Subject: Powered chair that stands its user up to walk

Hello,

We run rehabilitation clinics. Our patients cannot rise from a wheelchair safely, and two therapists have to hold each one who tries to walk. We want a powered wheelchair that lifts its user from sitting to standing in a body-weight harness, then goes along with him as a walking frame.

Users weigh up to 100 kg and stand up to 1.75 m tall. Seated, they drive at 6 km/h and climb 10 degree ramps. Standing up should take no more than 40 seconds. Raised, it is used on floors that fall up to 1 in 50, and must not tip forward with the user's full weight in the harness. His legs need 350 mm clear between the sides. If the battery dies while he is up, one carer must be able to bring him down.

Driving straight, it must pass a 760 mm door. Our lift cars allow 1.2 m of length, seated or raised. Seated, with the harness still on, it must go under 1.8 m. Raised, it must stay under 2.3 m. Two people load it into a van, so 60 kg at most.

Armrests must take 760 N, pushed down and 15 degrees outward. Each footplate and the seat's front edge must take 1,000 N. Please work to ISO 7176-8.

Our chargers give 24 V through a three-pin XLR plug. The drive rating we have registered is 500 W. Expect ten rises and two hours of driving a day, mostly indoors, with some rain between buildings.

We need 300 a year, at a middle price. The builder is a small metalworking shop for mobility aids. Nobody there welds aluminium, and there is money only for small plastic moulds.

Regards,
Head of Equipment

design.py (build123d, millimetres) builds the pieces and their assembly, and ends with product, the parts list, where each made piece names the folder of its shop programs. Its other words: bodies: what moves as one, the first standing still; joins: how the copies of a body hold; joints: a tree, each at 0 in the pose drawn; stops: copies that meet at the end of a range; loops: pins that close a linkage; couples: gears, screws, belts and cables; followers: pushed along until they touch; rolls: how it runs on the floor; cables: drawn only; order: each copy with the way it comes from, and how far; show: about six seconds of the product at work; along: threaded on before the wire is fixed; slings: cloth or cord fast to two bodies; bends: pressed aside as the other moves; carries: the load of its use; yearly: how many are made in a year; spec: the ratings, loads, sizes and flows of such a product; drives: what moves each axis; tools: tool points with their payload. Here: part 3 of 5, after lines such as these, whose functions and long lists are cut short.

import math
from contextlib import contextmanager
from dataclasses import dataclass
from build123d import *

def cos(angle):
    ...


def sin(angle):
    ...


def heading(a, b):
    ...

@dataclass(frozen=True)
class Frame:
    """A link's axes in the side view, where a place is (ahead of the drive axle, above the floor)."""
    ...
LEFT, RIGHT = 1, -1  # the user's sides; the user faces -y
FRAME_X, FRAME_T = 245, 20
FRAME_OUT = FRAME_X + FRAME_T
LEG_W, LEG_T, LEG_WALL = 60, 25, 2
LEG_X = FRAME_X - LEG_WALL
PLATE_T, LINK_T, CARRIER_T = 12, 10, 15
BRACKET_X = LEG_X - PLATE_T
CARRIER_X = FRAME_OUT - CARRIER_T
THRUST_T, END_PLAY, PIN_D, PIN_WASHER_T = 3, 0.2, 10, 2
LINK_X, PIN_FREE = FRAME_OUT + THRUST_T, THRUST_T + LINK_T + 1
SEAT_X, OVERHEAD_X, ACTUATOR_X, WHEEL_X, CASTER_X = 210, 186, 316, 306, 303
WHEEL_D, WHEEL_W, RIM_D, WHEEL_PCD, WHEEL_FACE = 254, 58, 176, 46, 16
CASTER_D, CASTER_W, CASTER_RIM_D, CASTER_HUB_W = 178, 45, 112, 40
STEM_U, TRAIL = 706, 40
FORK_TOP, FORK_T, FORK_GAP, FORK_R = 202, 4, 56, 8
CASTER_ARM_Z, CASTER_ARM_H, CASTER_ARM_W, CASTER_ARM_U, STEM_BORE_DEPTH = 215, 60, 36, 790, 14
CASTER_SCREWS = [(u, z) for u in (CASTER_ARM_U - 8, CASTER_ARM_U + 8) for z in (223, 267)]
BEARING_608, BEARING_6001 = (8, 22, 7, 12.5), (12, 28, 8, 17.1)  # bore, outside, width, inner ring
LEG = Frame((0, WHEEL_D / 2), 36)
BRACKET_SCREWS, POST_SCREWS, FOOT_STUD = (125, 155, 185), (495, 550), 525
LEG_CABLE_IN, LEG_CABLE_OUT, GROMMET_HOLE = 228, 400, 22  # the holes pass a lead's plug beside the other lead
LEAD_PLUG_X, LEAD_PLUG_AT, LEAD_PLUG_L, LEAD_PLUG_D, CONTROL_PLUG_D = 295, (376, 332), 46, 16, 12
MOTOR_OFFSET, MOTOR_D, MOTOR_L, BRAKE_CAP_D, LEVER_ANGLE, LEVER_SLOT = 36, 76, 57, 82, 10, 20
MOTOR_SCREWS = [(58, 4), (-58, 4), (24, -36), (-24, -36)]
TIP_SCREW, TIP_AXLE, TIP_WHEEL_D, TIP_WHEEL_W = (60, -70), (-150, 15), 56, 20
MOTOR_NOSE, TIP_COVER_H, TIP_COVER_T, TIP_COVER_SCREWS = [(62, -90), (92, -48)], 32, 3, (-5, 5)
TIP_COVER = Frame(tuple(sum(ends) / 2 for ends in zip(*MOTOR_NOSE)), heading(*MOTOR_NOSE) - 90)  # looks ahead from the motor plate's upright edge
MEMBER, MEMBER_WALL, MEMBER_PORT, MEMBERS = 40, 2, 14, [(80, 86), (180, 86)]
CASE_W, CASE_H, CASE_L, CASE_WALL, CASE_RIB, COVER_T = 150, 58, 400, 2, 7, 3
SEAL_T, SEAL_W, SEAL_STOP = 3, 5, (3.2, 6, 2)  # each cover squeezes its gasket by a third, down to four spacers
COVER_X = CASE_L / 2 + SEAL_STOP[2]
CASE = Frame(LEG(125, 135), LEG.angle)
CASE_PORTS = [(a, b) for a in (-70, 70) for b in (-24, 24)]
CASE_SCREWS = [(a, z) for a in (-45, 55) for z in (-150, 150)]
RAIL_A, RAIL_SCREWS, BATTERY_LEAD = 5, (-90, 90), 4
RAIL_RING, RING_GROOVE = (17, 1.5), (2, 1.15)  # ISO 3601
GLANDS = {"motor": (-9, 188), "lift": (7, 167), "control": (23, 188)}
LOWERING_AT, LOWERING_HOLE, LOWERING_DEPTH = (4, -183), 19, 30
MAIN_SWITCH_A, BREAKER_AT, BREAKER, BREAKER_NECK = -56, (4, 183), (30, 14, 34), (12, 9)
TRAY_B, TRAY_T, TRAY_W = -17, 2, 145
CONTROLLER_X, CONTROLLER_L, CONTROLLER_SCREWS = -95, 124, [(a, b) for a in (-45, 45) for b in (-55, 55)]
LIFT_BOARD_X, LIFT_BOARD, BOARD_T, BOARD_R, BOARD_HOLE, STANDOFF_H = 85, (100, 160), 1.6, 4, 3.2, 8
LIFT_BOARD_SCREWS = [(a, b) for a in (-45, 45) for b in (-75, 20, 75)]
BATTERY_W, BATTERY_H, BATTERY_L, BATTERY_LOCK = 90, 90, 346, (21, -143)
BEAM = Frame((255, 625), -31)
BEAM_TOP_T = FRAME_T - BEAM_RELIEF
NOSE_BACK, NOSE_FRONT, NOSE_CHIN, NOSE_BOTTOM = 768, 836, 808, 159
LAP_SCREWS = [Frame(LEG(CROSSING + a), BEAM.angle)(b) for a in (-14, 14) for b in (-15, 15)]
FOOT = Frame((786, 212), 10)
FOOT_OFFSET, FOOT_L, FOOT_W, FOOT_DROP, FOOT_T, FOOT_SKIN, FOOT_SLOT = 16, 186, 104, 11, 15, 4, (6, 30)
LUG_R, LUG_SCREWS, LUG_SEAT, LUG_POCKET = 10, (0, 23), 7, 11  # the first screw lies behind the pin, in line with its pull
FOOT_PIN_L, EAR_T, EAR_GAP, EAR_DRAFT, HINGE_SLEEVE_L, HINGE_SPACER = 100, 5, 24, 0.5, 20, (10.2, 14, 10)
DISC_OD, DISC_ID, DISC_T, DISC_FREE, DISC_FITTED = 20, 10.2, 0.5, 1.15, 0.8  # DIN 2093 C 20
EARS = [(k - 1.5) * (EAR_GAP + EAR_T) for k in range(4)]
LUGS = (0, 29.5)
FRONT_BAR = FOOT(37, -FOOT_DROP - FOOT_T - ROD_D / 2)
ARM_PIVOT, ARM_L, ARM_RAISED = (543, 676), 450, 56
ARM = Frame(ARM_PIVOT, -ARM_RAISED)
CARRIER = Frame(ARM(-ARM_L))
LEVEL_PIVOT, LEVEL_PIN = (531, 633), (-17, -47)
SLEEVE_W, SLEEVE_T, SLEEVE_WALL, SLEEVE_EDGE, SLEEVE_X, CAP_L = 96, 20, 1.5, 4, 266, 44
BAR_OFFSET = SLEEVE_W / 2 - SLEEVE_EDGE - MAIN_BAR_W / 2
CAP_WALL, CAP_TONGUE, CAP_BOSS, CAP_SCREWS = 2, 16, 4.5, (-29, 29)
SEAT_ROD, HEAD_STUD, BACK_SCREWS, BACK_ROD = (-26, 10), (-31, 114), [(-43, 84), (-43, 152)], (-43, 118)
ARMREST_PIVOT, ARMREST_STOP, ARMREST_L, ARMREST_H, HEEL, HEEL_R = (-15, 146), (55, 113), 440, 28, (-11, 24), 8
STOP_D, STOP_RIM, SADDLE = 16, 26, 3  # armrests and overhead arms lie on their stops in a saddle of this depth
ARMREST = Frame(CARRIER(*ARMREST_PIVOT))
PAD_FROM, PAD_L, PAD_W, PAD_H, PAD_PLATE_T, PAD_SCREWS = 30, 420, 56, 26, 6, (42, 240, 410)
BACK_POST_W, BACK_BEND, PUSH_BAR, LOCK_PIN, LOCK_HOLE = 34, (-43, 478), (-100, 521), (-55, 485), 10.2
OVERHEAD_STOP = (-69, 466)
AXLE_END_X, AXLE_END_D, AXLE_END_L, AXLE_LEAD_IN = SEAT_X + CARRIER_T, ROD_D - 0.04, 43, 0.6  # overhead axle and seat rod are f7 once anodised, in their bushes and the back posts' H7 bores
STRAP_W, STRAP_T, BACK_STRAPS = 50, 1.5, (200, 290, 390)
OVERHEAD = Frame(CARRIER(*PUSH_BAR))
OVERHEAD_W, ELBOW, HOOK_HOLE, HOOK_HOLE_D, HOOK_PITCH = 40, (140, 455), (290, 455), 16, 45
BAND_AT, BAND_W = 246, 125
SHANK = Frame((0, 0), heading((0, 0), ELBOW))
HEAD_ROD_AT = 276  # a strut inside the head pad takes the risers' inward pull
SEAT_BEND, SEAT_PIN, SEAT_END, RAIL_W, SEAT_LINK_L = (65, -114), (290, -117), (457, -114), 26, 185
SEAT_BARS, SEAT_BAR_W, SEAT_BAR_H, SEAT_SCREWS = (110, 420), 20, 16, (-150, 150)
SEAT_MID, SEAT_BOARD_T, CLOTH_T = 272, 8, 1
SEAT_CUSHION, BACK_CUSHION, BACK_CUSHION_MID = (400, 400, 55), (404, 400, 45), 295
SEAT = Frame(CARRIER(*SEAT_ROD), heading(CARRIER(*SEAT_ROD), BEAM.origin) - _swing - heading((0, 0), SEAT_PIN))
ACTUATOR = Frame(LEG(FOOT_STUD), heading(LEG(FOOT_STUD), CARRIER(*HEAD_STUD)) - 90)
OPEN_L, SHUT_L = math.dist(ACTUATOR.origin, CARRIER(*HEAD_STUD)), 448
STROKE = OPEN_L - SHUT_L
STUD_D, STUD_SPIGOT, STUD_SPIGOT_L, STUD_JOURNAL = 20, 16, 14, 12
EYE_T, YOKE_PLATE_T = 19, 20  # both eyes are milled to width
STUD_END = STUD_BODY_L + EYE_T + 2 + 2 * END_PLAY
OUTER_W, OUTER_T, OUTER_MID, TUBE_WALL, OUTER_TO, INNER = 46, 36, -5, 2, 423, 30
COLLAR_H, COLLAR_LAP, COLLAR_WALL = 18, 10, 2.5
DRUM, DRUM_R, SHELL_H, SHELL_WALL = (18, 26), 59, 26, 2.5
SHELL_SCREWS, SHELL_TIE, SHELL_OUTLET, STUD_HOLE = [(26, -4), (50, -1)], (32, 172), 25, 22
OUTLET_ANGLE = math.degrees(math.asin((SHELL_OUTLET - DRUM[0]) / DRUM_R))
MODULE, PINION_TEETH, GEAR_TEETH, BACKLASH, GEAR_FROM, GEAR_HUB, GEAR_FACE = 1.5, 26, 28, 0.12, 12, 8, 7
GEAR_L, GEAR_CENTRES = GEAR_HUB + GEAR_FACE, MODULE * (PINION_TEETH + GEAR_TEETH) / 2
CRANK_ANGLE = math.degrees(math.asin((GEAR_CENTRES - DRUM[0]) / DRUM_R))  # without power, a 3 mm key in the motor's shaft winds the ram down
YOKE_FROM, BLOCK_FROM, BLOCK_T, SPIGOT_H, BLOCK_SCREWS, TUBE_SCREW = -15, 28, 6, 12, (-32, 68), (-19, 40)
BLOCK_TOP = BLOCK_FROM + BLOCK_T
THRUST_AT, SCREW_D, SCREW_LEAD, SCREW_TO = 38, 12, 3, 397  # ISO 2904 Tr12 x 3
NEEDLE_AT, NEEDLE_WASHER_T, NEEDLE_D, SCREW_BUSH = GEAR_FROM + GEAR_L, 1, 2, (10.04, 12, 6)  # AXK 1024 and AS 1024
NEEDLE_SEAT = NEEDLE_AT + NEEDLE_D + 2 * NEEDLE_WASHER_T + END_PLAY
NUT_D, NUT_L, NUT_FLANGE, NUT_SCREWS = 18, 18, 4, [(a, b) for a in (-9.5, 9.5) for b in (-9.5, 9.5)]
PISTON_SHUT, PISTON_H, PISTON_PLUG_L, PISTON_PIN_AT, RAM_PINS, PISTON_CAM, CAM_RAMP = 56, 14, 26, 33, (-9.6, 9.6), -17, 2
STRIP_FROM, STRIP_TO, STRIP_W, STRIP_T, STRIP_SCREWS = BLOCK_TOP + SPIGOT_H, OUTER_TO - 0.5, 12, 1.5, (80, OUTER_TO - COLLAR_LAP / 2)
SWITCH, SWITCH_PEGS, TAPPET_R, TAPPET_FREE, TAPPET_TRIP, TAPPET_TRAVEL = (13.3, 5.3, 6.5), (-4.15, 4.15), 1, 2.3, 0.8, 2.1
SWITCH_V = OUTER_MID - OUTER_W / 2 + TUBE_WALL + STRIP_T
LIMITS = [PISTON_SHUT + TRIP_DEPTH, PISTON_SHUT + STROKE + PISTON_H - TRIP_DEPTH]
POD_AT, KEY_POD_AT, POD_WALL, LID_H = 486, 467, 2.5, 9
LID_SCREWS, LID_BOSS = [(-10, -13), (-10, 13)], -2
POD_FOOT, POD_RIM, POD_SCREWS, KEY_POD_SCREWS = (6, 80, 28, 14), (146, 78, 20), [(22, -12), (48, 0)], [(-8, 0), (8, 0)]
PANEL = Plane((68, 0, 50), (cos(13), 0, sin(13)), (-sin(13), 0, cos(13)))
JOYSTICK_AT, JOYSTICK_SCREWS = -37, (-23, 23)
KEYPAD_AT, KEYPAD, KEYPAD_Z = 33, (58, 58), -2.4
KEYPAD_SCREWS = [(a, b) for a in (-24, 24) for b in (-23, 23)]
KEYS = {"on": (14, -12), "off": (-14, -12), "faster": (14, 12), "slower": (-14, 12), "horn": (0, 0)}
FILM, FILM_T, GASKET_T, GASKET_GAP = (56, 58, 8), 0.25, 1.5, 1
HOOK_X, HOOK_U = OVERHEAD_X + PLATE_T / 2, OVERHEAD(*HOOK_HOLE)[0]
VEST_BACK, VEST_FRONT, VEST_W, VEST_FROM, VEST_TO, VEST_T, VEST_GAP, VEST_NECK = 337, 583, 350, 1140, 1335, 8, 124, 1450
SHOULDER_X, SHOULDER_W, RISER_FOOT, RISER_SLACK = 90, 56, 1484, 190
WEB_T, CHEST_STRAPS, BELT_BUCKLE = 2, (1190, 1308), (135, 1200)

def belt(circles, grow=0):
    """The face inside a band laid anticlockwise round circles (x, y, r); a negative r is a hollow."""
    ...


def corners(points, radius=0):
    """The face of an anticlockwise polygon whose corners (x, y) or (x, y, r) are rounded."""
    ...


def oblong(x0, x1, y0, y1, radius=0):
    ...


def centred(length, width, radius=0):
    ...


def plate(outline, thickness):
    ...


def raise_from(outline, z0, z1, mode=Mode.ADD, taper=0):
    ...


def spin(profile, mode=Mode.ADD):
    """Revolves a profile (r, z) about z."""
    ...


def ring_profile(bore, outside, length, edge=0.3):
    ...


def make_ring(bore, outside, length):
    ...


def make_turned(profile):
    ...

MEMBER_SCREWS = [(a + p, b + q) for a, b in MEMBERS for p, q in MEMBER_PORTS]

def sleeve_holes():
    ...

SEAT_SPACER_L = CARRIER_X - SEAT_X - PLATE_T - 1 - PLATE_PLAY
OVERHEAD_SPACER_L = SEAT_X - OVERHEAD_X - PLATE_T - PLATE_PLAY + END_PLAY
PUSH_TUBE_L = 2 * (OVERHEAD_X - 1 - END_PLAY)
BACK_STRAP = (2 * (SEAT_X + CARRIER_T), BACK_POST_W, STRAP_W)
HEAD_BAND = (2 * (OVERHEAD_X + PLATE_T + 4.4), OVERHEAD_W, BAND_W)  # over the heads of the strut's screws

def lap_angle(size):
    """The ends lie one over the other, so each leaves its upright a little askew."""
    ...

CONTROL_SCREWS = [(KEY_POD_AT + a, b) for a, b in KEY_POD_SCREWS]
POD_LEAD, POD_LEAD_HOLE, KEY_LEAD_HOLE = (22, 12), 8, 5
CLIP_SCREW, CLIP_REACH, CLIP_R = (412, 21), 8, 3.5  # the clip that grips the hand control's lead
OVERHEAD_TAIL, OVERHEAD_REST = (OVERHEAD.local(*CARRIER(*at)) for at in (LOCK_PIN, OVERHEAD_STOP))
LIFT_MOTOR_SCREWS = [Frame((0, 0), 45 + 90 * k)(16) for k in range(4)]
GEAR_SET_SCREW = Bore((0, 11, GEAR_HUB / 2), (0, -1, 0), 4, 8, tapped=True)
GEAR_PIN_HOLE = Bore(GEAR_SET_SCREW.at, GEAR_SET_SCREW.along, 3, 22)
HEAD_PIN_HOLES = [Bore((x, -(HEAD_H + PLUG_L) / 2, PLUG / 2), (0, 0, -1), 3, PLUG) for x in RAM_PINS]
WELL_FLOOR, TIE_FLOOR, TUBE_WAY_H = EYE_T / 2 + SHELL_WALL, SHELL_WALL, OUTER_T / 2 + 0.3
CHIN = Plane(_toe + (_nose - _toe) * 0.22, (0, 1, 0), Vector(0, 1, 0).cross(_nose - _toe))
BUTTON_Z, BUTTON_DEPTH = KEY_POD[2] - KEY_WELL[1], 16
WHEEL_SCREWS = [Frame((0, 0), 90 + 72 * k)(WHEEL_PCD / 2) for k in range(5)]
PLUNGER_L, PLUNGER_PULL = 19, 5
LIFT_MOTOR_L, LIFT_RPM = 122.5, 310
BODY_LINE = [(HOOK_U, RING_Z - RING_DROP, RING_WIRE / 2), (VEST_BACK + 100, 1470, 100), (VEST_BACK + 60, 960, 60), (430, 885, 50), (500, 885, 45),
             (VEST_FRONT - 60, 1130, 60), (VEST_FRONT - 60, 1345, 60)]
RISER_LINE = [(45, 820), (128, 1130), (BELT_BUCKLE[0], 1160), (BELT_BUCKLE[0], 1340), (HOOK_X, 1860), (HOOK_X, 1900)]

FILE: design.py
def make_harness_strap(side, keep=Keep.BOTTOM):
    """Webbing down over the chest, under the thigh and up the back; its top is the riser, which goes slack when the user sits."""
    front = [(side * x + STRAP_W / 2, z) for x, z in RISER_LINE] + [(side * x - STRAP_W / 2, z) for x, z in reversed(RISER_LINE)]
    across = Frame((0, 0)).at(0)
    with BuildPart() as strap:
        extrude(across * belt(BODY_LINE, WEB_T), 240, both=True)
        extrude(across * belt(BODY_LINE), 240, both=True, mode=Mode.SUBTRACT)
        extrude(Plane.XZ * corners(front), 700, mode=Mode.INTERSECT)
        split(bisect_by=Plane.XY.offset(RISER_FOOT), keep=keep)
    return strap.part


def make_harness_vest():
    plan = lambda inset: oblong(inset - VEST_W / 2, VEST_W / 2 - inset, inset - VEST_FRONT, -VEST_BACK - inset, 55 - inset)
    with BuildPart() as vest:
        raise_from(plan(0), VEST_FROM, VEST_NECK)
        raise_from(plan(VEST_T), VEST_FROM, VEST_NECK, Mode.SUBTRACT)
        raise_from(oblong(-VEST_GAP / 2, VEST_GAP / 2, -VEST_FRONT - 1, -HOOK_U), VEST_FROM, VEST_NECK, Mode.SUBTRACT)
        armhole = [(VEST_BACK + 20, 1270, 70), (VEST_FRONT - 20, 1270, 50), (VEST_FRONT - 20, VEST_TO), (VEST_FRONT + 5, VEST_TO), (VEST_FRONT + 5, 1500), (VEST_BACK + 20, 1500)]
        extrude(Frame((0, 0)).at(0) * corners(armhole), VEST_W, both=True, mode=Mode.SUBTRACT)
    return vest.part


def make_shoulder_pad():
    with BuildPart() as pad:
        plate(corners([(VEST_FRONT, VEST_TO), (VEST_FRONT - 40, 1530, 90), (VEST_BACK, 1530, 70), (VEST_BACK, VEST_NECK), (VEST_BACK + VEST_T, VEST_NECK),
                       (VEST_BACK + VEST_T, 1530 - VEST_T, 70 - VEST_T), (VEST_FRONT - 47, 1530 - VEST_T, 90 - VEST_T), (VEST_FRONT - VEST_T, VEST_TO)]), SHOULDER_W)
    return pad.part


def make_chest_strap():
    with BuildPart() as strap:
        raise_from(centred(2 * BELT_BUCKLE[0] - STRAP_W - 4, STRAP_W), 0, WEB_T)
    return strap.part


def make_strap_tail():
    """The chest strap's free end, which hangs from its buckle."""
    with BuildPart() as tail:
        raise_from(corners([(-39, -STRAP_W / 2), (-39, STRAP_W / 2), (-106, -14), (-84, -51)]), 0, WEB_T)
    return tail.part


def make_chest_buckle():
    with BuildPart() as buckle:
        raise_from(centred(78, 58, 6), 0, 12)
        chamfer(buckle.edges().group_by(Axis.Z)[-1], 2)
        with Locations((12, 33), (12, -33)):
            Cylinder(13, 30, mode=Mode.SUBTRACT)
        with Locations((-14, 0, 12), (-24, 0, 12), (-32, 0, 12), (32, 0, 12)):
            Box(3, 50, 12, mode=Mode.SUBTRACT)
    return buckle.part


def make_belt_buckle():
    with BuildPart() as buckle:
        raise_from(corners([(-23, -20), (23, -20), (19, 52), (-19, 52)], 7), 0, 22)
        fillet(buckle.edges().group_by(Axis.Z)[-1], 4)
    return buckle.part


def make_buckle_button():
    with BuildPart() as button:
        raise_from(oblong(-16, 16, -26, -20, 2), 8, 18)
    return button.part


def make_buckle_tongue():
    with BuildPart() as tongue:
        raise_from(corners([(-29, -62), (29, -62), (29, -32), (12, -27), (12, -20, 0), (-12, -20, 0), (-12, -27), (-29, -32)], 3), 0, 3)
        raise_from(oblong(-25, 25, -58, -36, 2), 0, 3, Mode.SUBTRACT)
    return tongue.part


def make_strap_adjuster():
    with BuildPart() as adjuster:
        raise_from(corners([(-30, -26), (30, -26), (30, 24), (0, 36), (-30, 24)], 5), 0, 4)
        for y in (-12, 9):
            raise_from(Pos(0, y) * centred(STRAP_W, 15, 2), 0, 4, Mode.SUBTRACT)
    return adjuster.part


# ---------------------------------------------------------------- standard parts; screws that join metal to metal go in with medium thread lock

CAP_HEAD = {3: 5.5, 4: 7, 5: 8.5, 6: 10, 8: 13, 12: 18}
BUTTON_HEAD = {3: 5.7, 4: 7.6, 5: 9.5, 6: 10.5, 8: 14}


def make_socketed(profile, across, top, depth):
    with BuildPart() as screw:
        spin(profile)
        with BuildSketch(Plane.XY.offset(top)):
            RegularPolygon(across / 2, 6, major_radius=False)
        extrude(amount=-depth, mode=Mode.SUBTRACT)
    return screw.part


def shank(m, length):
    return [(0, -length), (0.4 * m, -length), (m / 2, 0.1 * m - length)]


def make_cap_screw(m, length):
    r = CAP_HEAD[m] / 2
    return make_socketed([*shank(m, length), (m / 2, 0), (r, 0), (r, 0.9 * m), (r - 0.1 * m, m), (0, m)], 0.8 * m, m, 0.55 * m)


def make_button_screw(m, length):
    r, high = BUTTON_HEAD[m] / 2, 0.55 * m
    return make_socketed([*shank(m, length), (m / 2, 0), (r, 0), (r, 0.2 * high), (0.62 * r, high, 0.3 * m), (0, high)], 0.63 * m, high, 0.33 * m)


def make_countersunk_screw(m, length):
    return make_socketed([*shank(m, length), (m / 2, -0.62 * m), (1.12 * m, 0), (0, 0)], 0.63 * m, 0, 0.44 * m)


def make_set_screw(m, length):
    return make_socketed([*shank(m, length), (m / 2, 0), (0, 0)], m / 2, 0, 0.6 * m)


def make_tapping_screw(d, length):
    with BuildPart() as screw:
        spin([(0, -length), (0.3, -length), (d / 2, 0.8 * d - length), (d / 2, 0), (0.95 * d, 0), (0.95 * d, 0.8 * d, 0.4 * d), (0, 0.8 * d)])
        with Locations((0, 0, 0.8 * d)):
            Box(d, 0.7, 2, mode=Mode.SUBTRACT)
            Box(0.7, d, 2, mode=Mode.SUBTRACT)
    return screw.part


SHOULDER_THREAD = 12


def make_shoulder_screw(length):
    top = length + END_PLAY
    return make_socketed([*shank(8, SHOULDER_THREAD), (4, 0), (4.98, 0), (4.98, top), (8, top), (8, top + 2.5), (7.5, top + 3), (0, top + 3)], 5, top + 3, 4)


def make_lock_nut(m, across, high, over):
    with BuildPart() as nut:
        with BuildSketch():
            RegularPolygon(across / 2, 6, major_radius=False)
        extrude(amount=over)
        spin([(m / 2, 0), (across / 2 - 0.1, 0), (0.6 * across, 1), (0.6 * across, high - 1), (0.47 * across, high), (0.4 * across, over), (m / 2, over)], Mode.INTERSECT)
    return nut.part


def make_disc_spring():
    """Drawn unloaded, so it stands in what it presses by its preload."""
    with BuildPart() as disc:
        section = [(DISC_OD / 2, 0), (DISC_OD / 2, DISC_T), (DISC_ID / 2, DISC_FREE), (DISC_ID / 2, DISC_FREE - DISC_T)]
        spin([(*p, 0.12 * DISC_T) for p in section])
    return disc.part


def make_insert():
    return make_turned([(1.5, -4), (2, -4), (2, 0), (1.5, 0)])


def make_bush(bore, flange, length):  # sold oversize for an H7 seat and drawn as pressed in
    r = bore / 2
    return make_turned([(r, 1 - length), (r + 0.7, 1 - length), (r + 1, 1.8 - length), (r + 1, 0), (flange / 2, 0), (flange / 2, 1), (r, 1)])


def make_inner_ring(bearing):
    bore, _, width, ring = bearing
    return make_ring(bore, ring, width)


def make_outer_ring(bearing):
    _, outside, width, ring = bearing
    seal, r = outside / 2 - 1.8, ring / 2 + 0.03
    return make_turned([(r, 0.4), (seal, 0.4), *ring_profile(2 * seal, outside, width), (seal, width - 0.4), (r, width - 0.4)])


# ---------------------------------------------------------------- where each copy goes, in the order of assembly

PLACES, BODIES, ORDER, JOINS = {}, {"base": []}, [], []
JOINTS, STOPS, LOOPS, COUPLES, DRIVES, SLINGS, FOLLOWERS = [], [], [], [], [], [], []
SIDES = {LEFT: "left", RIGHT: "right"}
ACROSS, AHEAD, UP = Vector(1, 0, 0), Vector(0, -1, 0), Vector(0, 0, 1)
benches = [ORDER]


def spot(x, place):
    return Vector(x, -place[0], place[1])


def facing(x, place, way):
    """A place in the side view, with z across the chair."""
    return Plane(spot(x, place), (0, way, 0), (way, 0, 0)).location


def lying(frame, x=0):
    """A link's frame with z square to it in the side view, and y across the chair."""
    return frame.at(x) * Rot(-90, 0, 0)


def aimed(place, at, way):
    return place * Plane(at, z_dir=way).location


def way_of(place, local=(0, 0, 1)):
    return (place * Pos(*local)).position - place.position


def copy_of(piece, place, body):
    PLACES.setdefault(piece, []).append(place)
    name = f"{piece}-{len(PLACES[piece])}"
    BODIES.setdefault(body, []).append(name)
    return name


def step(names, way=None, travel=40, **how):
    benches[-1].append({"put": names, **({"from": list(way), "travel": travel} if way is not None else {}), **how})
    return names


def put(piece, place, body, way=None, travel=40, **how):
    return step([copy_of(piece, place, body)], way, travel, **how)[0]


def fit(piece, place, body, travel=40, join=None):
    """A screw, washer, bush or plug, which comes in along its own axis."""
    name = put(piece, place, body, way_of(place), travel)
    if join:
        JOINS.append([name, *join])
    return name


@contextmanager
def group(name, way=None, travel=40, **how):
    steps = []
    benches.append(steps)
    yield
    benches.pop()
    benches[-1].append({"group": name, "steps": steps})
    step([f"@{name}"], way, travel, **how)


def hinge(body, on, at, axis=ACROSS, **more):
    JOINTS.append({"name": body, "type": "hinge", "on": on, "moves": body, "at": list(at), "axis": list(axis), **more})


def slide(name, body, on, at, axis, span, **more):
    JOINTS.append({"name": name, "type": "slide", "on": on, "moves": body, "at": list(at), "axis": list(axis), "range": span, **more})


def stop(joint, at, *between):
    STOPS.append({"joint": joint, "at": at, "between": between})


def loop(a, b, at):
    LOOPS.append({"between": [a, b], "at": list(at), "axis": list(ACROSS)})


def bearing(size, place, outer, inner, seat, way):
    rings = step([copy_of(f"Bearing {size} outer ring", place, outer), copy_of(f"Bearing {size} inner ring", place, inner)], way)
    JOINS.append([rings[0], seat, "press"])
    return rings


def build_base():
    for k, at in enumerate(MEMBERS):
        put("Cross member", Frame(LEG(*at), LEG.angle).at(0), "base", -ACROSS if k else None)
        side = list(SIDES)[k]
        put("Bracket", LEG.at(side * (BRACKET_X + PLATE_T / 2)), "base", ACROSS * side)
    for side, hand in SIDES.items():
        out, mid, up_leg = ACROSS * side, side * (FRAME_X + FRAME_T / 2), way_of(LEG.at(0), (1, 0, 0))
        for at in MEMBER_SCREWS:
            fit("Button screw M5x25", facing(side * LEG_X, LEG(*at), side), "base")
        put("Rear leg", LEG.at(side * (LEG_X + LEG_T / 2)) * Rot(90 - 90 * side, 0, 0), "base", out)
        put("Motor plate", LEG.at(mid), "base", -up_leg, 130)
        for a in BRACKET_SCREWS:
            fit("Button screw M8x30", facing(side * BRACKET_X, LEG(a), -side), "base")
        put(f"{hand.title()} post", LEG.at(mid), "base", up_leg, 100)
        for a in POST_SCREWS:
            fit("Button screw M8x20", facing(side * LEG_X, LEG(a), -side), "base")
        beam = put(f"{hand.title()} front beam", BEAM.at(mid), "base", -out)
        for at in LAP_SCREWS:
            fit("Countersunk screw M6x20", facing(side * FRAME_X, at, -side), "base")
        JOINS.append([put("Beam strap", Frame(BEAM(370 if side == LEFT else 470), BEAM.angle).at(mid), "base", in_place="wound"), beam, "tie"])  # shut by its touch fastener


def build_drive(side):
    hand, out = SIDES[side], ACROSS * side
    wheel, roller = f"{hand} wheel", f"{hand} anti-tip roller"
    place = LEG.at(side * FRAME_OUT) * Rot(0, 90 + 90 * side, 0)
    end = place * Pos(0, MOTOR_OFFSET, -MOTOR_L) * Rot(180, 0, 0)
    unit = step([copy_of("Drive motor", place, "base"), copy_of("Drive flange", place, wheel), copy_of("Brake", end, "base"), copy_of("Brake cap", end, "base"),
                 copy_of("Release lever", end * Rot(0, 0, -90 - (90 - LEVER_ANGLE) * side), "base")], out, 120)
    for at in MOTOR_SCREWS[:-1]:
        fit("Cap screw M6x30", facing(side * FRAME_X, LEG(*at), -side), "base")
    put("Anti-tip arm", LEG.at(side * (FRAME_X - PLATE_T / 2)), "base", -out)
    fit("Cap screw M6x40", facing(side * (FRAME_X - PLATE_T), LEG(*MOTOR_SCREWS[-1]), -side), "base", 50)
    fit("Cap screw M6x30", facing(side * (FRAME_X - PLATE_T), LEG(*TIP_SCREW), -side), "base")
    nose, ahead = (spot(side * (FRAME_X + FRAME_T / 2), LEG(*TIP_COVER(a))) for a in (0, 1))
    cover = Plane(nose, out, ahead - nose).location
    fit("Anti-tip cover", cover * Pos(0, 0, TIP_COVER_T / 2), "base")
    for x in TIP_COVER_SCREWS:
        fit("Button screw M4x8", cover * Pos(x, 0, TIP_COVER_T), "base")
    fit("Anti-tip roller", facing(side * (FRAME_X + END_PLAY), LEG(*TIP_AXLE), side), roller)
    fit("Shoulder screw 10x20", facing(side * FRAME_X, LEG(*TIP_AXLE), side), "base")
    hub = place * Pos(0, 0, WHEEL_X - FRAME_OUT)
    step([copy_of("Drive rim", hub, wheel), copy_of("Drive tyre", hub, wheel)], out, 70)
    for at in WHEEL_SCREWS:
        fit("Button screw M6x16", hub * Pos(*at, WHEEL_FACE + 8), wheel)
    hinge(wheel, "base", hub.position)
    hinge(roller, "base", spot(side * (FRAME_X + TIP_WHEEL_W / 2), LEG(*TIP_AXLE)))
    DRIVES.append({"joint": wheel, "by": unit[:2], "rated": 16, "peak": 40, "speed": 750, "brake": True})

def build_caster(side):
    hand, out = SIDES[side], ACROSS * side
    swivel, wheel = f"{hand} caster swivel", f"{hand} caster wheel"
    stem = lambda z: lying(Frame((STEM_U, z)), side * CASTER_X)
    axle = lambda x, way=1: facing(side * (CASTER_X + x), (STEM_U - TRAIL, CASTER_D / 2), side * way)
    upper, half = CASTER_ARM_Z + CASTER_ARM_H - STEM_BORE_DEPTH, CASTER_HUB_W / 2
    with group(f"{hand} caster", out, 60):
        arm = put(f"{hand.title()} caster arm", stem(CASTER_ARM_Z), "base")
        bearing(6001, stem(CASTER_ARM_Z), "base", swivel, arm, -UP)
        fit("Stem spacer", stem(CASTER_ARM_Z + BEARING_6001[2]), swivel, 60)
        bearing(6001, stem(upper), "base", swivel, arm, UP)
        put("Stem collar", stem(FORK_TOP), swivel, -UP)
        put("Caster fork", stem(FORK_TOP), swivel, -UP)
        fit("Cap screw M12x90", stem(FORK_TOP - FORK_T) * Rot(180, 0, 0), swivel, 130)
        fit("Lock nut M12", stem(upper + BEARING_6001[2]), swivel)
        fit("Stem cap", stem(CASTER_ARM_Z + CASTER_ARM_H), "base", join=(arm, "press"))
        JOINS.append([put("Reflector", stem(CASTER_ARM_Z + CASTER_ARM_H / 2) * Rot(90 - 90 * side, 0, 0), "base", out), arm, "glue"])
        with group(f"{hand} caster wheel set", -UP, 120):
            hub, _ = step([copy_of("Caster hub", axle(0), wheel), copy_of("Caster tyre", axle(0), wheel)])
            bearing(608, axle(-half), wheel, swivel, hub, -out)
            fit("Hub spacer", axle(BEARING_608[2] - half), swivel)
            bearing(608, axle(half, -1), wheel, swivel, hub, out)
            for e in (1, -1):
                fit("Axle spacer", axle(e * half, e), swivel)
        fit("Cap screw M8x75", axle(FORK_GAP / 2 + FORK_T), swivel, 80)
        fit("Lock nut M8", axle(-FORK_GAP / 2 - FORK_T, -1), swivel)
    for at in CASTER_SCREWS:
        fit("Countersunk screw M6x30", facing(side * FRAME_X, at, -side), "base")
    hinge(swivel, "base", stem(upper).position, UP)
    hinge(wheel, swivel, axle(0).position)


FOOT_UP = 98.6


def build_footplate(side):
    hand, inward = SIDES[side], ACROSS * -side
    body = f"{hand} footplate"
    place = lying(FOOT, side * (FRAME_X - FOOT_OFFSET)) * Rot(0, 0, -90 * side)
    along = lambda a, e=1: aimed(place, (0, side * a, 0), (0, side * e, 0))
    for a in LUGS:  # two lugs take the twist of a heel behind the front bar
        put("Hinge lug", place * Pos(0, side * a) * Rot(90, 0, 0), "base", inward)
        for b in LUG_SCREWS:
            fit("Button screw M6x20", facing(side * (FRAME_X - LUG_SEAT), FOOT(a, b), -side), "base")
    # The screw's head presses the disc springs, a spacer and the sleeve on one ear, and that on the rear lug; the nut bears through a spacer on the front lug.
    # Both spacers slide in the outer ears. 220 N holds the folded plate with three times its weight's moment.
    ear, spacer_l = EARS[1] - EAR_T / 2, HINGE_SPACER[2]
    sleeve_end, lug_face = ear - PIN_WASHER_T - HINGE_SLEEVE_L, LUGS[1] + FRAME_T / 2
    seat = sleeve_end - spacer_l - DISC_FITTED
    footplate = put("Footplate", place, body, inward, 30)
    washers = [put("Washer M10", along(a, -1), "base", way_of(place), 30) for a in (-FRAME_T / 2, ear)]
    put("Hinge sleeve", along(sleeve_end), "base", way_of(place), 30)
    fit("Hinge spacer", along(sleeve_end, -1), "base", 20)
    put("Disc spring", along(seat), "base", way_of(along(0, -1)), 10)
    fit("Washer M10", along(seat, -1), "base", 10)
    fit("Disc spring", along(seat - PIN_WASHER_T, -1), "base", 10)
    fit("Shoulder screw 10x100", along(seat - PIN_WASHER_T - DISC_FITTED + FOOT_PIN_L + END_PLAY, -1), "base", 120)
    fit("Hinge spacer", along(lug_face), "base", 25)
    fit("Lock nut M8", along(lug_face + spacer_l), "base", 20)  # set half a turn past snug; it stays 2 short of the shoulder, so it takes up the stack's scatter
    hinge(body, "base", place.position, way_of(place, (0, -1, 0)), range=[0, FOOT_UP], holds_by=[washers[1], footplate])
    stop(body, 0, footplate, "Front bar-1")
    stop(body, FOOT_UP, footplate, f"{hand.title()} front beam-1")


def build_front_bar():
    put("Front bar", Frame(FRONT_BAR).at(0), "front bar", AHEAD)
    for side, hand in SIDES.items():
        place, pin = Pos(spot(side * (FRAME_X + FRAME_T / 2), (FRONT_BAR[0], NOSE_BOTTOM))), f"{hand} plunger"
        unit = step([copy_of("Plunger body", place, "base"), copy_of("Plunger pin", place, pin)], -UP)
        slide(pin, pin, "base", place.position, -UP, [0, PLUNGER_PULL], holds_by=unit)
    slide("front bar", "front bar", "base", spot(0, FRONT_BAR), AHEAD, [0, 40], comes_out=True, after={"left plunger": PLUNGER_PULL, "right plunger": PLUNGER_PULL})


def lead_plug_place(side):
    return Plane(spot(side * LEAD_PLUG_X, LEAD_PLUG_AT), z_dir=ACROSS * side + AHEAD * 5 + UP).location


def motor_plug_place(side):
    return aimed(lying(CASE), (-13, side * 191, -70), (-30, side * 21, -20))


def control_plug_place():
    return aimed(lying(CASE), (26, -190, -72), (20, -11, -36))


def build_electrics():
    """Both ends of the case stay open until every lead is on; no terminal lies deeper than 50 inside."""
    case, deck = CASE.at(0), lying(CASE)
    normal, top = way_of(deck), CASE_H / 2
    seat, panel = case * Pos(RAIL_A, top), case * Plane((CASE_W / 2, *BREAKER_AT), (0, 1, 0), (1, 0, 0)).location
    with group("controller box", normal, 60):
        shell = put("Controller case", case, "base")
        fit("Rail O-ring", aimed(seat, (0, RING_GROOVE[1] / 2, BATTERY_LEAD), (0, 1, 0)), "base")
        put("Battery rail", seat, "base", normal)  # its leads are drawn out to the right end, and up through the switch's hole
        for z in RAIL_SCREWS:
            fit("Button screw M5x25", aimed(seat, (0, 18, z), (0, 1, 0)), "base")
        fit("Main switch", deck * Pos(MAIN_SWITCH_A, 0, top), "base", join=(shell, "snap"))
        for side in SIDES:  # each lead goes in through a gland of its own before its crimped contacts are housed
            for piece, (a, y) in zip(("Motor gland", "Lead gland", "Case vent" if side == LEFT else "Lead gland"), GLANDS.values()):
                fit(piece, aimed(deck, (a, side * y, -top), (0, 0, -1)), "base")
                put("Gland nut", deck * Pos(a, side * y, CASE_WALL - top), "base", path=[list(normal * 12), list(ACROSS * side * 60)])
        put("Circuit breaker", panel * Pos(0, 0, -CASE_WALL), "base", path=[list(way_of(panel) * -12), list(ACROSS * -40)])
        fit("Breaker boot", panel, "base")
        with group("electronics", ACROSS, CASE_L + 10):
            tray = put("Electronics tray", deck * Pos(0, 0, TRAY_B + TRAY_T / 2), "base")
            for a, b in LIFT_BOARD_SCREWS:
                JOINS.append([put("Standoff", deck * Pos(a, LIFT_BOARD_X + b, TRAY_B), "base", -normal), tray, "press"])
            put("Lift board", deck * Pos(0, LIFT_BOARD_X, TRAY_B + STANDOFF_H), "base", normal)
            for a, b in LIFT_BOARD_SCREWS:
                fit("Button screw M3x8", deck * Pos(a, LIFT_BOARD_X + b, TRAY_B + STANDOFF_H + BOARD_T), "base")
            put("Drive controller", deck * Pos(0, CONTROLLER_X, TRAY_B + TRAY_T), "base", normal)
            for a, b in CONTROLLER_SCREWS:
                fit("Button screw M4x8", aimed(deck, (a, CONTROLLER_X + b, TRAY_B), (0, 0, -1)), "base")
        fit("Lowering button", aimed(case, (-CASE_W / 2, *LOWERING_AT), (-1, 0, 0)), "base", join=(shell, "snap"))
        for side, hand in SIDES.items():
            with group(f"{hand} case cover", ACROSS * side):
                cover = put("Case cover", CASE.at(side * (COVER_X + COVER_T / 2)), "base")
                JOINS.append([put("Case gasket", CASE.at(side * (COVER_X - SEAL_T / 2)), "base", ACROSS * -side), cover, "glue"])
                for at in CASE_PORTS:
                    fit("Cover spacer", facing(side * COVER_X, CASE(*at), -side), "base")
            for at in CASE_PORTS:
                fit("Button screw M3x12", facing(side * (COVER_X + COVER_T), CASE(*at), side), "base")
    for a, z in CASE_SCREWS:
        fit("Cap screw M5x8", aimed(deck, (a, z, -top - MEMBER_WALL), (0, 0, -1)), "base", 50)
    for side in SIDES:
        put("Motor plug", motor_plug_place(side), "base", -normal)
    put("Control plug", control_plug_place(), "base", -normal)
    for k, side in enumerate(SIDES, 1):  # a cord laid in the open leg draws each finished lead through by its plug
        fit("Leg grommet", facing(side * LEG_X, LEG(LEG_CABLE_IN), -side), "base", join=(f"Rear leg-{k}", "snap"))
        fit("Leg grommet", facing(side * (LEG_X + LEG_T), LEG(LEG_CABLE_OUT), side), "base", join=(f"Rear leg-{k}", "snap"))
    step([copy_of("Battery", seat, "base"), copy_of("Battery lock", aimed(seat, (BATTERY_W / 2, *BATTERY_LOCK), (1, 0, 0)), "base")], ACROSS, BATTERY_L)


def bushed_link(piece, a, b, x, flange, body):
    """A link from a to b with a bush in each eye; their flanges face that way across the chair."""
    link = put(piece, Frame(((a[0] + b[0]) / 2, (a[1] + b[1]) / 2), heading(a, b)).at(x), body)
    for eye in (a, b):
        fit("Pivot bush", facing(x + flange * LINK_T / 2, eye, flange), body, join=(link, "press"))


def clamp_pin(piece, side, at, face, thickness, body, washer_way=None):
    """A stepped pin goes into a plate's outer face, and is drawn tight from behind."""
    pin = put(piece, facing(side * face, at, -side), body, ACROSS * side)
    put("Washer M8", facing(side * (face - thickness), at, -side), body, ACROSS * -side if washer_way is None else washer_way, 20)
    fit("Button screw M8x25" if thickness == FRAME_T else "Button screw M8x20", facing(side * (face - thickness - 4), at, -side), body, 25)
    return pin


def arm_pin(side, at, body, piece="Pivot pin"):
    return clamp_pin(piece, side, at, FRAME_OUT, FRAME_T if body == "base" else CARRIER_T, body)


def build_stud(side, at, inboard, body):
    fit("Stud", facing(side * FRAME_OUT, at, side), body)
    fit("Washer M8", facing(side * inboard, at, -side), body)
    fit("Button screw M8x25" if inboard == LEG_X else "Button screw M8x20", facing(side * (inboard - 4), at, -side), body)


def sleeve_place(side):
    return Frame(ARM(-ARM_L / 2, -BAR_OFFSET), ARM.angle).at(side * (SLEEVE_X + SLEEVE_T / 2)) * Rot(0, 90 + 90 * side, 0)


def build_lift_arm(side):
    hand, out = SIDES[side], ACROSS * side
    arm, rod, x = f"{hand} lift arm", f"{hand} levelling rod", side * (LINK_X + LINK_T / 2)
    sleeve = sleeve_place(side)
    pins = {"base": (ARM_PIVOT, LEVEL_PIVOT), "carrier": (CARRIER.origin, CARRIER(*LEVEL_PIN))}
    for at in pins["base"]:
        fit("Thrust washer", facing(side * FRAME_OUT, at, side), "base")
    with group(f"{hand} main bar", out, 40):
        bushed_link("Main bar", CARRIER.origin, ARM_PIVOT, x, side, arm)
        put("Arm sleeve", sleeve, arm, way_of(sleeve, (1, 0, 0)), ARM_L)
        for hole in sleeve_holes()[:2]:
            fit("Countersunk screw M4x12", aimed(sleeve, hole.at, (0, 1, 0)), arm)
    arm_pin(side, ARM_PIVOT, "base")
    with group(f"{hand} rod", way_of(ARM.at(0), (-1, 0, 0)), ARM_L):
        bushed_link("Levelling rod", CARRIER(*LEVEL_PIN), LEVEL_PIVOT, x, side, rod)
    arm_pin(side, LEVEL_PIVOT, "base")
    for at in pins["carrier"]:
        fit("Thrust washer", facing(side * LINK_X, at, -side), "carrier")
    put(f"{hand.title()} carrier", CARRIER.at(side * (CARRIER_X + CARRIER_T / 2)), "carrier", -out)
    for at in pins["carrier"]:
        arm_pin(side, at, "carrier")
    build_stud(side, ACTUATOR.origin, LEG_X, "base")
    build_stud(side, CARRIER(*HEAD_STUD), CARRIER_X, "carrier")
    hinge(arm, "base", spot(x, ARM_PIVOT))
    hinge(rod, "base", spot(x, LEVEL_PIVOT))
    if side == LEFT:
        hinge("carrier", arm, spot(x, CARRIER.origin))
    else:
        loop(arm, "carrier", spot(x, CARRIER.origin))
    loop(rod, "carrier", spot(x, CARRIER(*LEVEL_PIN)))


def build_seat():
    deck = lying(SEAT) * Pos(SEAT_MID, 0, SEAT_END[1] + SEAT_BAR_H / 2 + SEAT_BOARD_T)
    with group("seat frame", -AHEAD, 150):
        board = put("Seat board", deck * Pos(0, 0, -SEAT_BOARD_T / 2), "seat")
        for a in SEAT_BARS:
            put("Seat bar", Frame(SEAT(a, SEAT_END[1]), SEAT.angle).at(0), "seat", -way_of(deck))
            for y in SEAT_SCREWS:
                fit("Countersunk screw M6x20", deck * Pos(a - SEAT_MID, y), "seat")
        foam = fit("Seat foam", deck, "seat", join=(board, "glue"))
        fit("Seat cover", deck, "seat", 70, (foam, "glue"))
        for side in SIDES:
            rail = put("Seat rail", SEAT.at(side * (SEAT_X + PLATE_T / 2)), "seat", ACROSS * side)
            fit("Bush 16", facing(side * (SEAT_X + PLATE_T), SEAT.origin, side), "seat", join=(rail, "press"))
            for a in SEAT_BARS:
                fit("Button screw M8x30", facing(side * (SEAT_X + PLATE_T), SEAT(a, SEAT_END[1]), side), "seat")
        put("Seat rod", facing(0, SEAT.origin, 1), "carrier", ACROSS, 2 * CARRIER_X)
        for side in SIDES:
            fit("Seat spacer", facing(side * (CARRIER_X - SEAT_SPACER_L), SEAT.origin, side), "carrier")
    hinge("seat", "carrier", spot(0, SEAT.origin))
    for side, hand in SIDES.items():
        link, x = f"{hand} seat link", side * (FRAME_X - THRUST_T - LINK_T / 2)
        fit("Countersunk screw M8x30", facing(side * FRAME_OUT, SEAT.origin, side), "carrier")
        fit("Thrust washer", facing(side * FRAME_X, BEAM.origin, -side), "base")
        fit("Link spacer", facing(side * (SEAT_X + PLATE_T), SEAT(*SEAT_PIN), side), "seat")
        with group(f"{hand} link", -UP, 40):
            bushed_link("Seat link", BEAM.origin, SEAT(*SEAT_PIN), x, -side, link)
        put("Link pin", facing(side * FRAME_X, BEAM.origin, side), "base", ACROSS * -side)
        fit("Countersunk screw M8x20", facing(side * (FRAME_X + BEAM_TOP_T), BEAM.origin, side), "base")  # flush, since the lift arm sweeps over it
        clamp_pin("Seat pin", side, SEAT(*SEAT_PIN), SEAT_X + PLATE_T, PLATE_T, "seat", -way_of(deck))
        hinge(link, "base", spot(x, BEAM.origin))
        loop(link, "seat", spot(x, SEAT(*SEAT_PIN)))


def build_arm_caps(side):
    arm = f"{SIDES[side]} lift arm"
    for turn in (0, 180):
        cap = sleeve_place(side) * Rot(0, 0, turn) * Pos(-ARM_L / 2, 0, -SLEEVE_T / 2)
        with group(f"{arm} cap {turn}", path=[list(way_of(cap, (-CAP_TONGUE - 2, 0, 0))), list(way_of(cap) * 25)]):
            moulding = put("Arm cap", cap, arm)
            for b in CAP_SCREWS:
                fit("Insert M3", cap * Pos(CAP_L + CAP_TONGUE / 2, b, SLEEVE_T - SLEEVE_WALL), arm, join=(moulding, "press"))  # knurled and set hot
        for b in CAP_SCREWS:
            fit("Button screw M3x6", cap * Pos(CAP_L + CAP_TONGUE / 2, b, SLEEVE_T), arm)


def build_actuator(side):
    hand, out = SIDES[side], ACROSS * side
    case, ram, screw, rotor, lift = (f"{hand} {name}" for name in ("actuator", "ram", "lead screw", "lift motor", "lift"))
    flat, base = ACTUATOR.at(side * ACTUATOR_X), lying(ACTUATOR, side * ACTUATOR_X)
    at = lambda w, v=0: base * Pos(v, 0, w)
    axis, piston = way_of(base), at(PISTON_SHUT + STROKE)
    motor, back = at(BLOCK_TOP, GEAR_CENTRES) * Rot(180, 0, 0), OUTER_MID - OUTER_W / 2
    with group(f"{hand} lift drive", out, 70):
        block = put("Gear block", at(BLOCK_FROM), case)
        JOINS.append([put("Screw bush", at((NEEDLE_SEAT + THRUST_AT - SCREW_BUSH[2]) / 2), case, -axis), block, "press"])
        step([copy_of(f"Thrust {name}", at(THRUST_AT), body) for name, body in (("housing washer", case), ("balls", screw), ("shaft washer", screw))], axis)
        spindle = step([copy_of("Lead screw", base, screw), copy_of("Lead nut", piston, ram), copy_of("Safety nut", piston, ram)], axis)[:2]
        # A seated user pulls on the ram with up to 1060 N: the cross pin passes that to the gear, and the needle bearing to the block
        step([copy_of("Needle washer", at(NEEDLE_SEAT - NEEDLE_WASHER_T), case), copy_of("Needle cage", at(NEEDLE_AT + NEEDLE_WASHER_T), screw),
              copy_of("Needle washer", at(NEEDLE_AT), screw)], -axis)
        unit = step([copy_of("Lift motor", motor, case), copy_of("Lift motor shaft", motor * Rot(0, 0, -180 / PINION_TEETH), rotor)], axis)
        for p in LIFT_MOTOR_SCREWS:
            fit("Countersunk screw M4x12", motor * Pos(*p, BLOCK_T), case)
        pinion = at(GEAR_FROM, GEAR_CENTRES) * Rot(0, 0, 180 / PINION_TEETH)
        gears = [put("Motor pinion", pinion, rotor, -axis), put("Screw gear", at(GEAR_FROM), screw, -axis)]
        fit("Set screw M4x8", aimed(pinion, GEAR_SET_SCREW.at, (0, 1, 0)), rotor)
        fit("Coiled pin 3x22", aimed(at(GEAR_FROM), GEAR_PIN_HOLE.at, (0, 1, 0)), screw, join=(gears[1], "press"))
        yoke = put("Actuator yoke", flat, case, -axis)
        for v in BLOCK_SCREWS:
            fit("Cap screw M4x12", at(BLOCK_TOP, v), case)
        guide = put("Nut guide", piston, ram, axis, 60)
        for p in NUT_SCREWS:
            fit("Button screw M4x16", aimed(piston, (*p, -NUT_FLANGE), (0, 0, -1)), ram)
        fit("Washer M6", at(SCREW_TO), screw)  # keeps the nut on the screw, should a limit switch fail
        fit("Button screw M6x12", at(SCREW_TO + 1.6), screw)
        inner = put("Inner tube", piston * Pos(0, 0, PISTON_H), ram, axis, 50)
        for x in RAM_PINS:
            fit("Spring pin 3x30", aimed(piston, (x, -INNER / 2, PISTON_PIN_AT), (0, 1, 0)), ram, join=(inner, "press"))
        wall = base * Plane((SWITCH_V, 0, 0), (0, 0, 1), (1, 0, 0)).location
        with group(f"{hand} limit switches", -way_of(wall), 30):
            strip = put("Switch strip", wall * Pos(0, 0, -STRIP_T / 2), case)
            for w, end, pressed in zip(LIMITS, ("lower", "upper"), (0, TAPPET_TRIP)):
                limit = f"{hand} {end} limit"
                switch, tappet = step([copy_of("Limit switch", wall * Pos(w, 0), case), copy_of("Limit tappet", wall * Pos(w, 0, -pressed), limit)], way_of(wall))
                JOINS.append([switch, strip, "glue"])
                slide(limit, limit, case, (wall * Pos(w, 0, SWITCH[2])).position, -way_of(wall), [-pressed, TAPPET_TRAVEL - pressed])
                FOLLOWERS.append({"joint": limit, "between": [tappet, guide], "toward": -1})
        put("Outer tube", base, case, axis, OPEN_L)
        fit("Button screw M3x6", aimed(base, (back, 0, STRIP_SCREWS[0]), (-1, 0, 0)), case)
        for e in (1, -1):
            fit("Button screw M4x8", aimed(base, (TUBE_SCREW[0], e * OUTER_T / 2, TUBE_SCREW[1]), (0, e, 0)), case)
        put("Tube collar", at(OUTER_TO), case, axis, STROKE + 30)
        fit("Button screw M3x8", aimed(base, (back - COLLAR_WALL, 0, STRIP_SCREWS[1]), (-1, 0, 0)), case)
        head = put("Actuator head", flat * Pos(0, OPEN_L), ram, axis)
        for hole in HEAD_PIN_HOLES:
            fit("Spring pin 3x30", flat * Pos(hole.at[0], OPEN_L + hole.at[1], -INNER / 2), ram, join=(inner, "press"))
        for w, body, eye in ((0, case, yoke), (OPEN_L, ram, head)):
            for e in (1, -1):
                fit("Bush 12", aimed(flat, (0, w, e * EYE_T / 2), (0, 0, e)), body, join=(eye, "press"))
        shells = {}
        for half, name in ((-1, "Drive shell"), (1, "Drive cover")):
            if half == 1:
                for piece, angle in (("Shell grommet", OUTLET_ANGLE), ("Blind grommet", CRANK_ANGLE)):  # caught between the halves
                    put(piece, aimed(flat, (*Frame(DRUM, angle)(0, -DRUM_R), 0), (sin(angle), -cos(angle), 0)), case, way_of(flat))
            shells[half] = put(name, flat, case, way_of(flat) * half)
            for p in SHELL_SCREWS:
                fit("Button screw M4x8", aimed(flat, (*p, half * WELL_FLOOR), (0, 0, half)), case)
        fit("Tapping screw 3.5x13", flat * Pos(*SHELL_TIE, TIE_FLOOR), case)
    for place, body in ((ACTUATOR.origin, "base"), (CARRIER(*HEAD_STUD), "carrier")):
        fit("Washer M6", facing(side * (FRAME_OUT + STUD_END), place, side), body)
        fit("Button screw M6x12", facing(side * (FRAME_OUT + STUD_END + 1.6), place, side), body)
    fit("Shell plug", facing(side * (ACTUATOR_X + SHELL_H), ACTUATOR.origin, side), case, join=(shells[-side], "snap"))
    put("Lead plug", lead_plug_place(side), "base", out)
    hinge(case, "base", flat.position)
    slide(lift, ram, case, piston.position, axis, [-STROKE, 0])
    hinge(screw, case, at(BLOCK_FROM).position, axis)
    hinge(rotor, case, motor.position, axis)
    loop(ram, "carrier", at(OPEN_L).position)
    COUPLES.append({"follows": screw, "drive": lift, "ratio": -360 / SCREW_LEAD, "between": spindle, "unit": True})
    COUPLES.append({"follows": rotor, "drive": screw, "ratio": -GEAR_TEETH / PINION_TEETH, "between": gears})
    # 1.1 N m through 26:28 and the greased screw gives 1000 N; a 100 kg user asks 910 N at most. The hooks rise 1.5 times as fast as the ram.
    DRIVES.append({"joint": lift, "by": unit, "rated": 1000, "peak": 2000, "speed": LIFT_RPM / 60 * PINION_TEETH / GEAR_TEETH * SCREW_LEAD})


OVERHEAD_FOLD = (heading((0, 0), OVERHEAD_REST) - math.degrees(math.asin((OVERHEAD_W + STOP_D) / 2 / math.hypot(*OVERHEAD_REST))) - SHANK.angle) % 360
LOCK_PULL = 55


def wind_band(piece, size, place, body, uprights):
    lap = place * Pos(0, size[1] / 2 + STRAP_T / 2) * Rot(0, 0, lap_angle(size))
    with group(f"band {len(PLACES.get('Touch fastener', ())) + 1}", in_place="wound"):
        band = put(piece, place, body)
        tape = fit("Touch fastener", lap, body, size[2])
    JOINS.extend([[tape, band, "sew"], *[[band, upright, "tie"] for upright in uprights]])
    return band


def build_backrest():
    push = lambda x, way=1: facing(x, OVERHEAD.origin, way)
    head = Plane(spot(0, OVERHEAD(*SHANK(BAND_AT))), ACROSS, way_of(SHANK.at(0), (1, 0, 0))).location
    strut, posts, arms, pegs = OVERHEAD(*SHANK(HEAD_ROD_AT)), [], [], []
    with group("backrest frame", -AHEAD, 100):
        put("Overhead axle", push(0), "carrier")
        tube = put("Push bar tube", push(-PUSH_TUBE_L / 2), "carrier", ACROSS, 2 * SEAT_X)
        JOINS.append([put("Push bar grip", push(-PUSH_TUBE_L / 2 + 1), "carrier", ACROSS, 2 * SEAT_X), tube, "press"])
        for side in SIDES:
            with group(f"{SIDES[side]} overhead arm", ACROSS * side, 55):
                arms.append(put("Overhead arm", OVERHEAD.at(side * HOOK_X), "overhead arms"))
                fit("Bush 16", push(side * OVERHEAD_X, -side), "overhead arms", join=(arms[-1], "press"))
            if side == LEFT:
                put("Head rod", facing(0, strut, 1), "overhead arms", -ACROSS)
                pad = put("Head pad", head, "overhead arms", -ACROSS, 2 * SEAT_X)
            fit("Button screw M8x30", facing(side * (OVERHEAD_X + PLATE_T), strut, side), "overhead arms")
            fit("Overhead spacer", push(side * (SEAT_X - OVERHEAD_SPACER_L), side), "carrier")
            with group(f"{SIDES[side]} back post", ACROSS * side, 40):
                posts.append(put("Back post", CARRIER.at(side * (SEAT_X + CARRIER_T / 2)), "carrier"))
                pegs.append(fit("Overhead stop", facing(side * SEAT_X, CARRIER(*OVERHEAD_STOP), -side), "carrier"))
                fit("Washer M8", facing(side * (SEAT_X + CARRIER_T), CARRIER(*OVERHEAD_STOP), side), "carrier")
                fit("Button screw M8x20", facing(side * (SEAT_X + CARRIER_T + 4), CARRIER(*OVERHEAD_STOP), side), "carrier")
            if side == LEFT:
                put("Back rod", facing(0, CARRIER(*BACK_ROD), 1), "carrier", -ACROSS)
            fit("Washer M8", push(side * AXLE_END_X, side), "carrier")
            fit("Button screw M8x20", push(side * (AXLE_END_X + 4), side), "carrier")
            fit("Button screw M8x30", facing(side * (SEAT_X + CARRIER_T), CARRIER(*BACK_ROD), side), "carrier")
    for side, hand in SIDES.items():
        for at in BACK_SCREWS:
            put("Back spacer", facing(side * (SEAT_X + CARRIER_T), CARRIER(*at), side), "carrier", -AHEAD)
            fit("Countersunk screw M10x55", facing(side * FRAME_OUT, CARRIER(*at), side), "carrier", 60)
        place, pin = facing(side * (SEAT_X + CARRIER_T), CARRIER(*LOCK_PIN), side), f"{hand} lock pin"
        fit("Lock pin", place, pin, LOCK_PULL)
        slide(pin, pin, "carrier", place.position, ACROSS * side, [0, LOCK_PULL], comes_out=True)
    hinge("overhead arms", "carrier", spot(0, OVERHEAD.origin), -ACROSS, range=[0, OVERHEAD_FOLD], after={"left lock pin": LOCK_PULL, "right lock pin": LOCK_PULL},
          holds_by=["Lock pin-1", arms[0]])
    for angle in (0, OVERHEAD_FOLD):
        stop("overhead arms", angle, arms[0], pegs[0])
    straps = [wind_band("Back strap", BACK_STRAP, Pos(spot(0, CARRIER(BACK_BEND[0], z))), "carrier", posts) for z in BACK_STRAPS]
    face = Plane(spot(0, CARRIER(BACK_BEND[0] + BACK_POST_W / 2 + STRAP_T, BACK_CUSHION_MID)), ACROSS, AHEAD).location
    foam = fit("Back foam", face, "carrier")
    cover = fit("Back cover", face, "carrier", 60, (foam, "glue"))
    JOINS.extend([cover, strap, "sew"] for strap in straps)
    band = wind_band("Head band", HEAD_BAND, head, "overhead arms", arms)
    JOINS.append([pad, band, "glue"])


_gap = math.dist(ARMREST_PIVOT, HEAD_STUD)
_short = math.degrees(math.acos((math.hypot(*HEEL) ** 2 + _gap**2 - (HEEL_R + STUD_D / 2) ** 2) / (2 * math.hypot(*HEEL) * _gap)))
ARMREST_UP = (heading(ARMREST_PIVOT, HEAD_STUD) - _short - heading((0, 0), HEEL)) % 360


def armrest_deck(side):
    return lying(ARMREST, side * (LINK_X + LINK_T / 2)) * Pos(0, 0, ARMREST_H / 2 + PAD_PLATE_T)


def armrest_plug_place():
    return aimed(armrest_deck(RIGHT), (380, 14, -PAD_PLATE_T - CONTROL_PLUG_D / 2 - 1), (-1, 0, 0))


def build_hand_control(body):
    deck = armrest_deck(RIGHT)
    pod = deck * Pos(POD_AT, 0)
    panel = pod * PANEL.location
    normal, board = way_of(panel), panel * Pos(KEYPAD_AT, 0, KEYPAD_Z)
    shell = put("Control shell", panel, body, UP)
    for at in POD_SCREWS:
        fit("Button screw M4x8", pod * Pos(*at, POD_WALL), body, 60)
    fit("Pod grommet", pod * Pos(*POD_LEAD, POD_WALL), body, 60, ("Control plate-1", "snap"))  # the short lead goes through before its crimped contacts are housed
    fit("Charging socket", panel * CHIN.location, body, join=(shell, "snap"))  # held by its ring nut
    fit("Lid gasket", panel * Pos(0, 0, GASKET_T / 2), body, join=(shell, "glue"))
    with group("control panel", normal, 40):
        lid = put("Control lid", panel, body)
        stick = step([copy_of("Joystick base", panel * Pos(JOYSTICK_AT, 0), body), copy_of("Joystick", panel * Pos(JOYSTICK_AT, 0, 4), "joystick"),
                      copy_of("Joystick gaiter", panel * Pos(JOYSTICK_AT, 0), body)], -normal, 90)
        JOINS.append([stick[2], lid, "snap"])
        for b in JOYSTICK_SCREWS:
            fit("Tapping screw 2.9x9.5", aimed(panel, (JOYSTICK_AT, b, -1), (0, 0, -1)), body)
        with group("keypad", -normal, 15):
            keypad = put("Keypad board", board, body)
            for at in KEYS.values():
                fit("Key", board * Pos(*at, BOARD_T), body, join=(keypad, "solder"))
        for at in KEYPAD_SCREWS:
            fit("Tapping screw 2.9x9.5", aimed(board, (*at, 0), (0, 0, -1)), body)
        fit("Keypad film", panel * Pos(KEYPAD_AT, 0, LID_H - FILM_T / 2), body, join=(lid, "glue"))
        for name, (a, b) in KEYS.items():
            fit("Off key boot" if name == "off" else "Key boot", panel * Pos(KEYPAD_AT + a, b, LID_H), body, join=(lid, "snap"))
    for at in LID_SCREWS:
        fit("Tapping screw 2.9x9.5", aimed(panel, (*at, LID_BOSS - POD_WALL), (0, 0, -1)), body, 70)
    fit("Key grommet", deck * Pos(KEY_POD_AT, POD_LEAD[1]), body, join=("Control plate-1", "snap"))
    keys = put("Key pod", deck * Pos(KEY_POD_AT, 0), body, UP)
    for e in (1, -1):
        fit("Lift button", deck * Pos(KEY_POD_AT, e * POD_LEAD[1], BUTTON_Z), body, join=(keys, "snap"))
    for at in CONTROL_SCREWS:
        fit("Tapping screw 3.5x13", aimed(deck, (*at, -PAD_PLATE_T), (0, 0, -1)), body)
    put("Control plug", armrest_plug_place(), body, -UP)
    clip = deck * Pos(*CLIP_SCREW, -PAD_PLATE_T) * Rot(180, 0, 0)
    fit("Cable clip", clip, body)
    fit("Button screw M3x8", clip * Pos(0, 0, 2), body)
    JOINTS.append({"name": "joystick", "type": "ball", "on": body, "moves": "joystick", "at": list((panel * Pos(JOYSTICK_AT, 0, 4)).position), "axis": list(normal),
                   "range": [-18, 18], "holds_by": stick[:2]})


def build_armrest(side):
    hand, deck = SIDES[side], armrest_deck(side)
    body, x = f"{hand} armrest", side * (LINK_X + LINK_T / 2)
    rest = arm_pin(side, CARRIER(*ARMREST_STOP), "carrier", "Armrest stop")
    fit("Thrust washer", facing(side * FRAME_OUT, ARMREST.origin, side), "carrier")
    with group(f"{hand} armrest bar", UP, 60):
        bar = put("Armrest bar", ARMREST.at(x), body)
        fit("Pivot bush", facing(side * (LINK_X + LINK_T), ARMREST.origin, side), body, join=(bar, "press"))
    arm_pin(side, ARMREST.origin, "carrier")
    sheet = put("Pad plate" if side == LEFT else "Control plate", deck * Pos(0, 0, -PAD_PLATE_T / 2), body, UP)
    for a in PAD_SCREWS:
        fit("Countersunk screw M4x12", deck * Pos(a, 0), body)
    fit("Armrest pad", deck * Pos(PAD_FROM + PAD_L / 2, 0), body, join=(sheet, "glue"))
    hinge(body, "carrier", spot(x, ARMREST.origin), -ACROSS, range=[0, ARMREST_UP])
    stop(body, 0, bar, rest)
    stop(body, ARMREST_UP, bar, "Stud-2" if side == LEFT else "Stud-4")
    if side == RIGHT:
        build_hand_control(body)
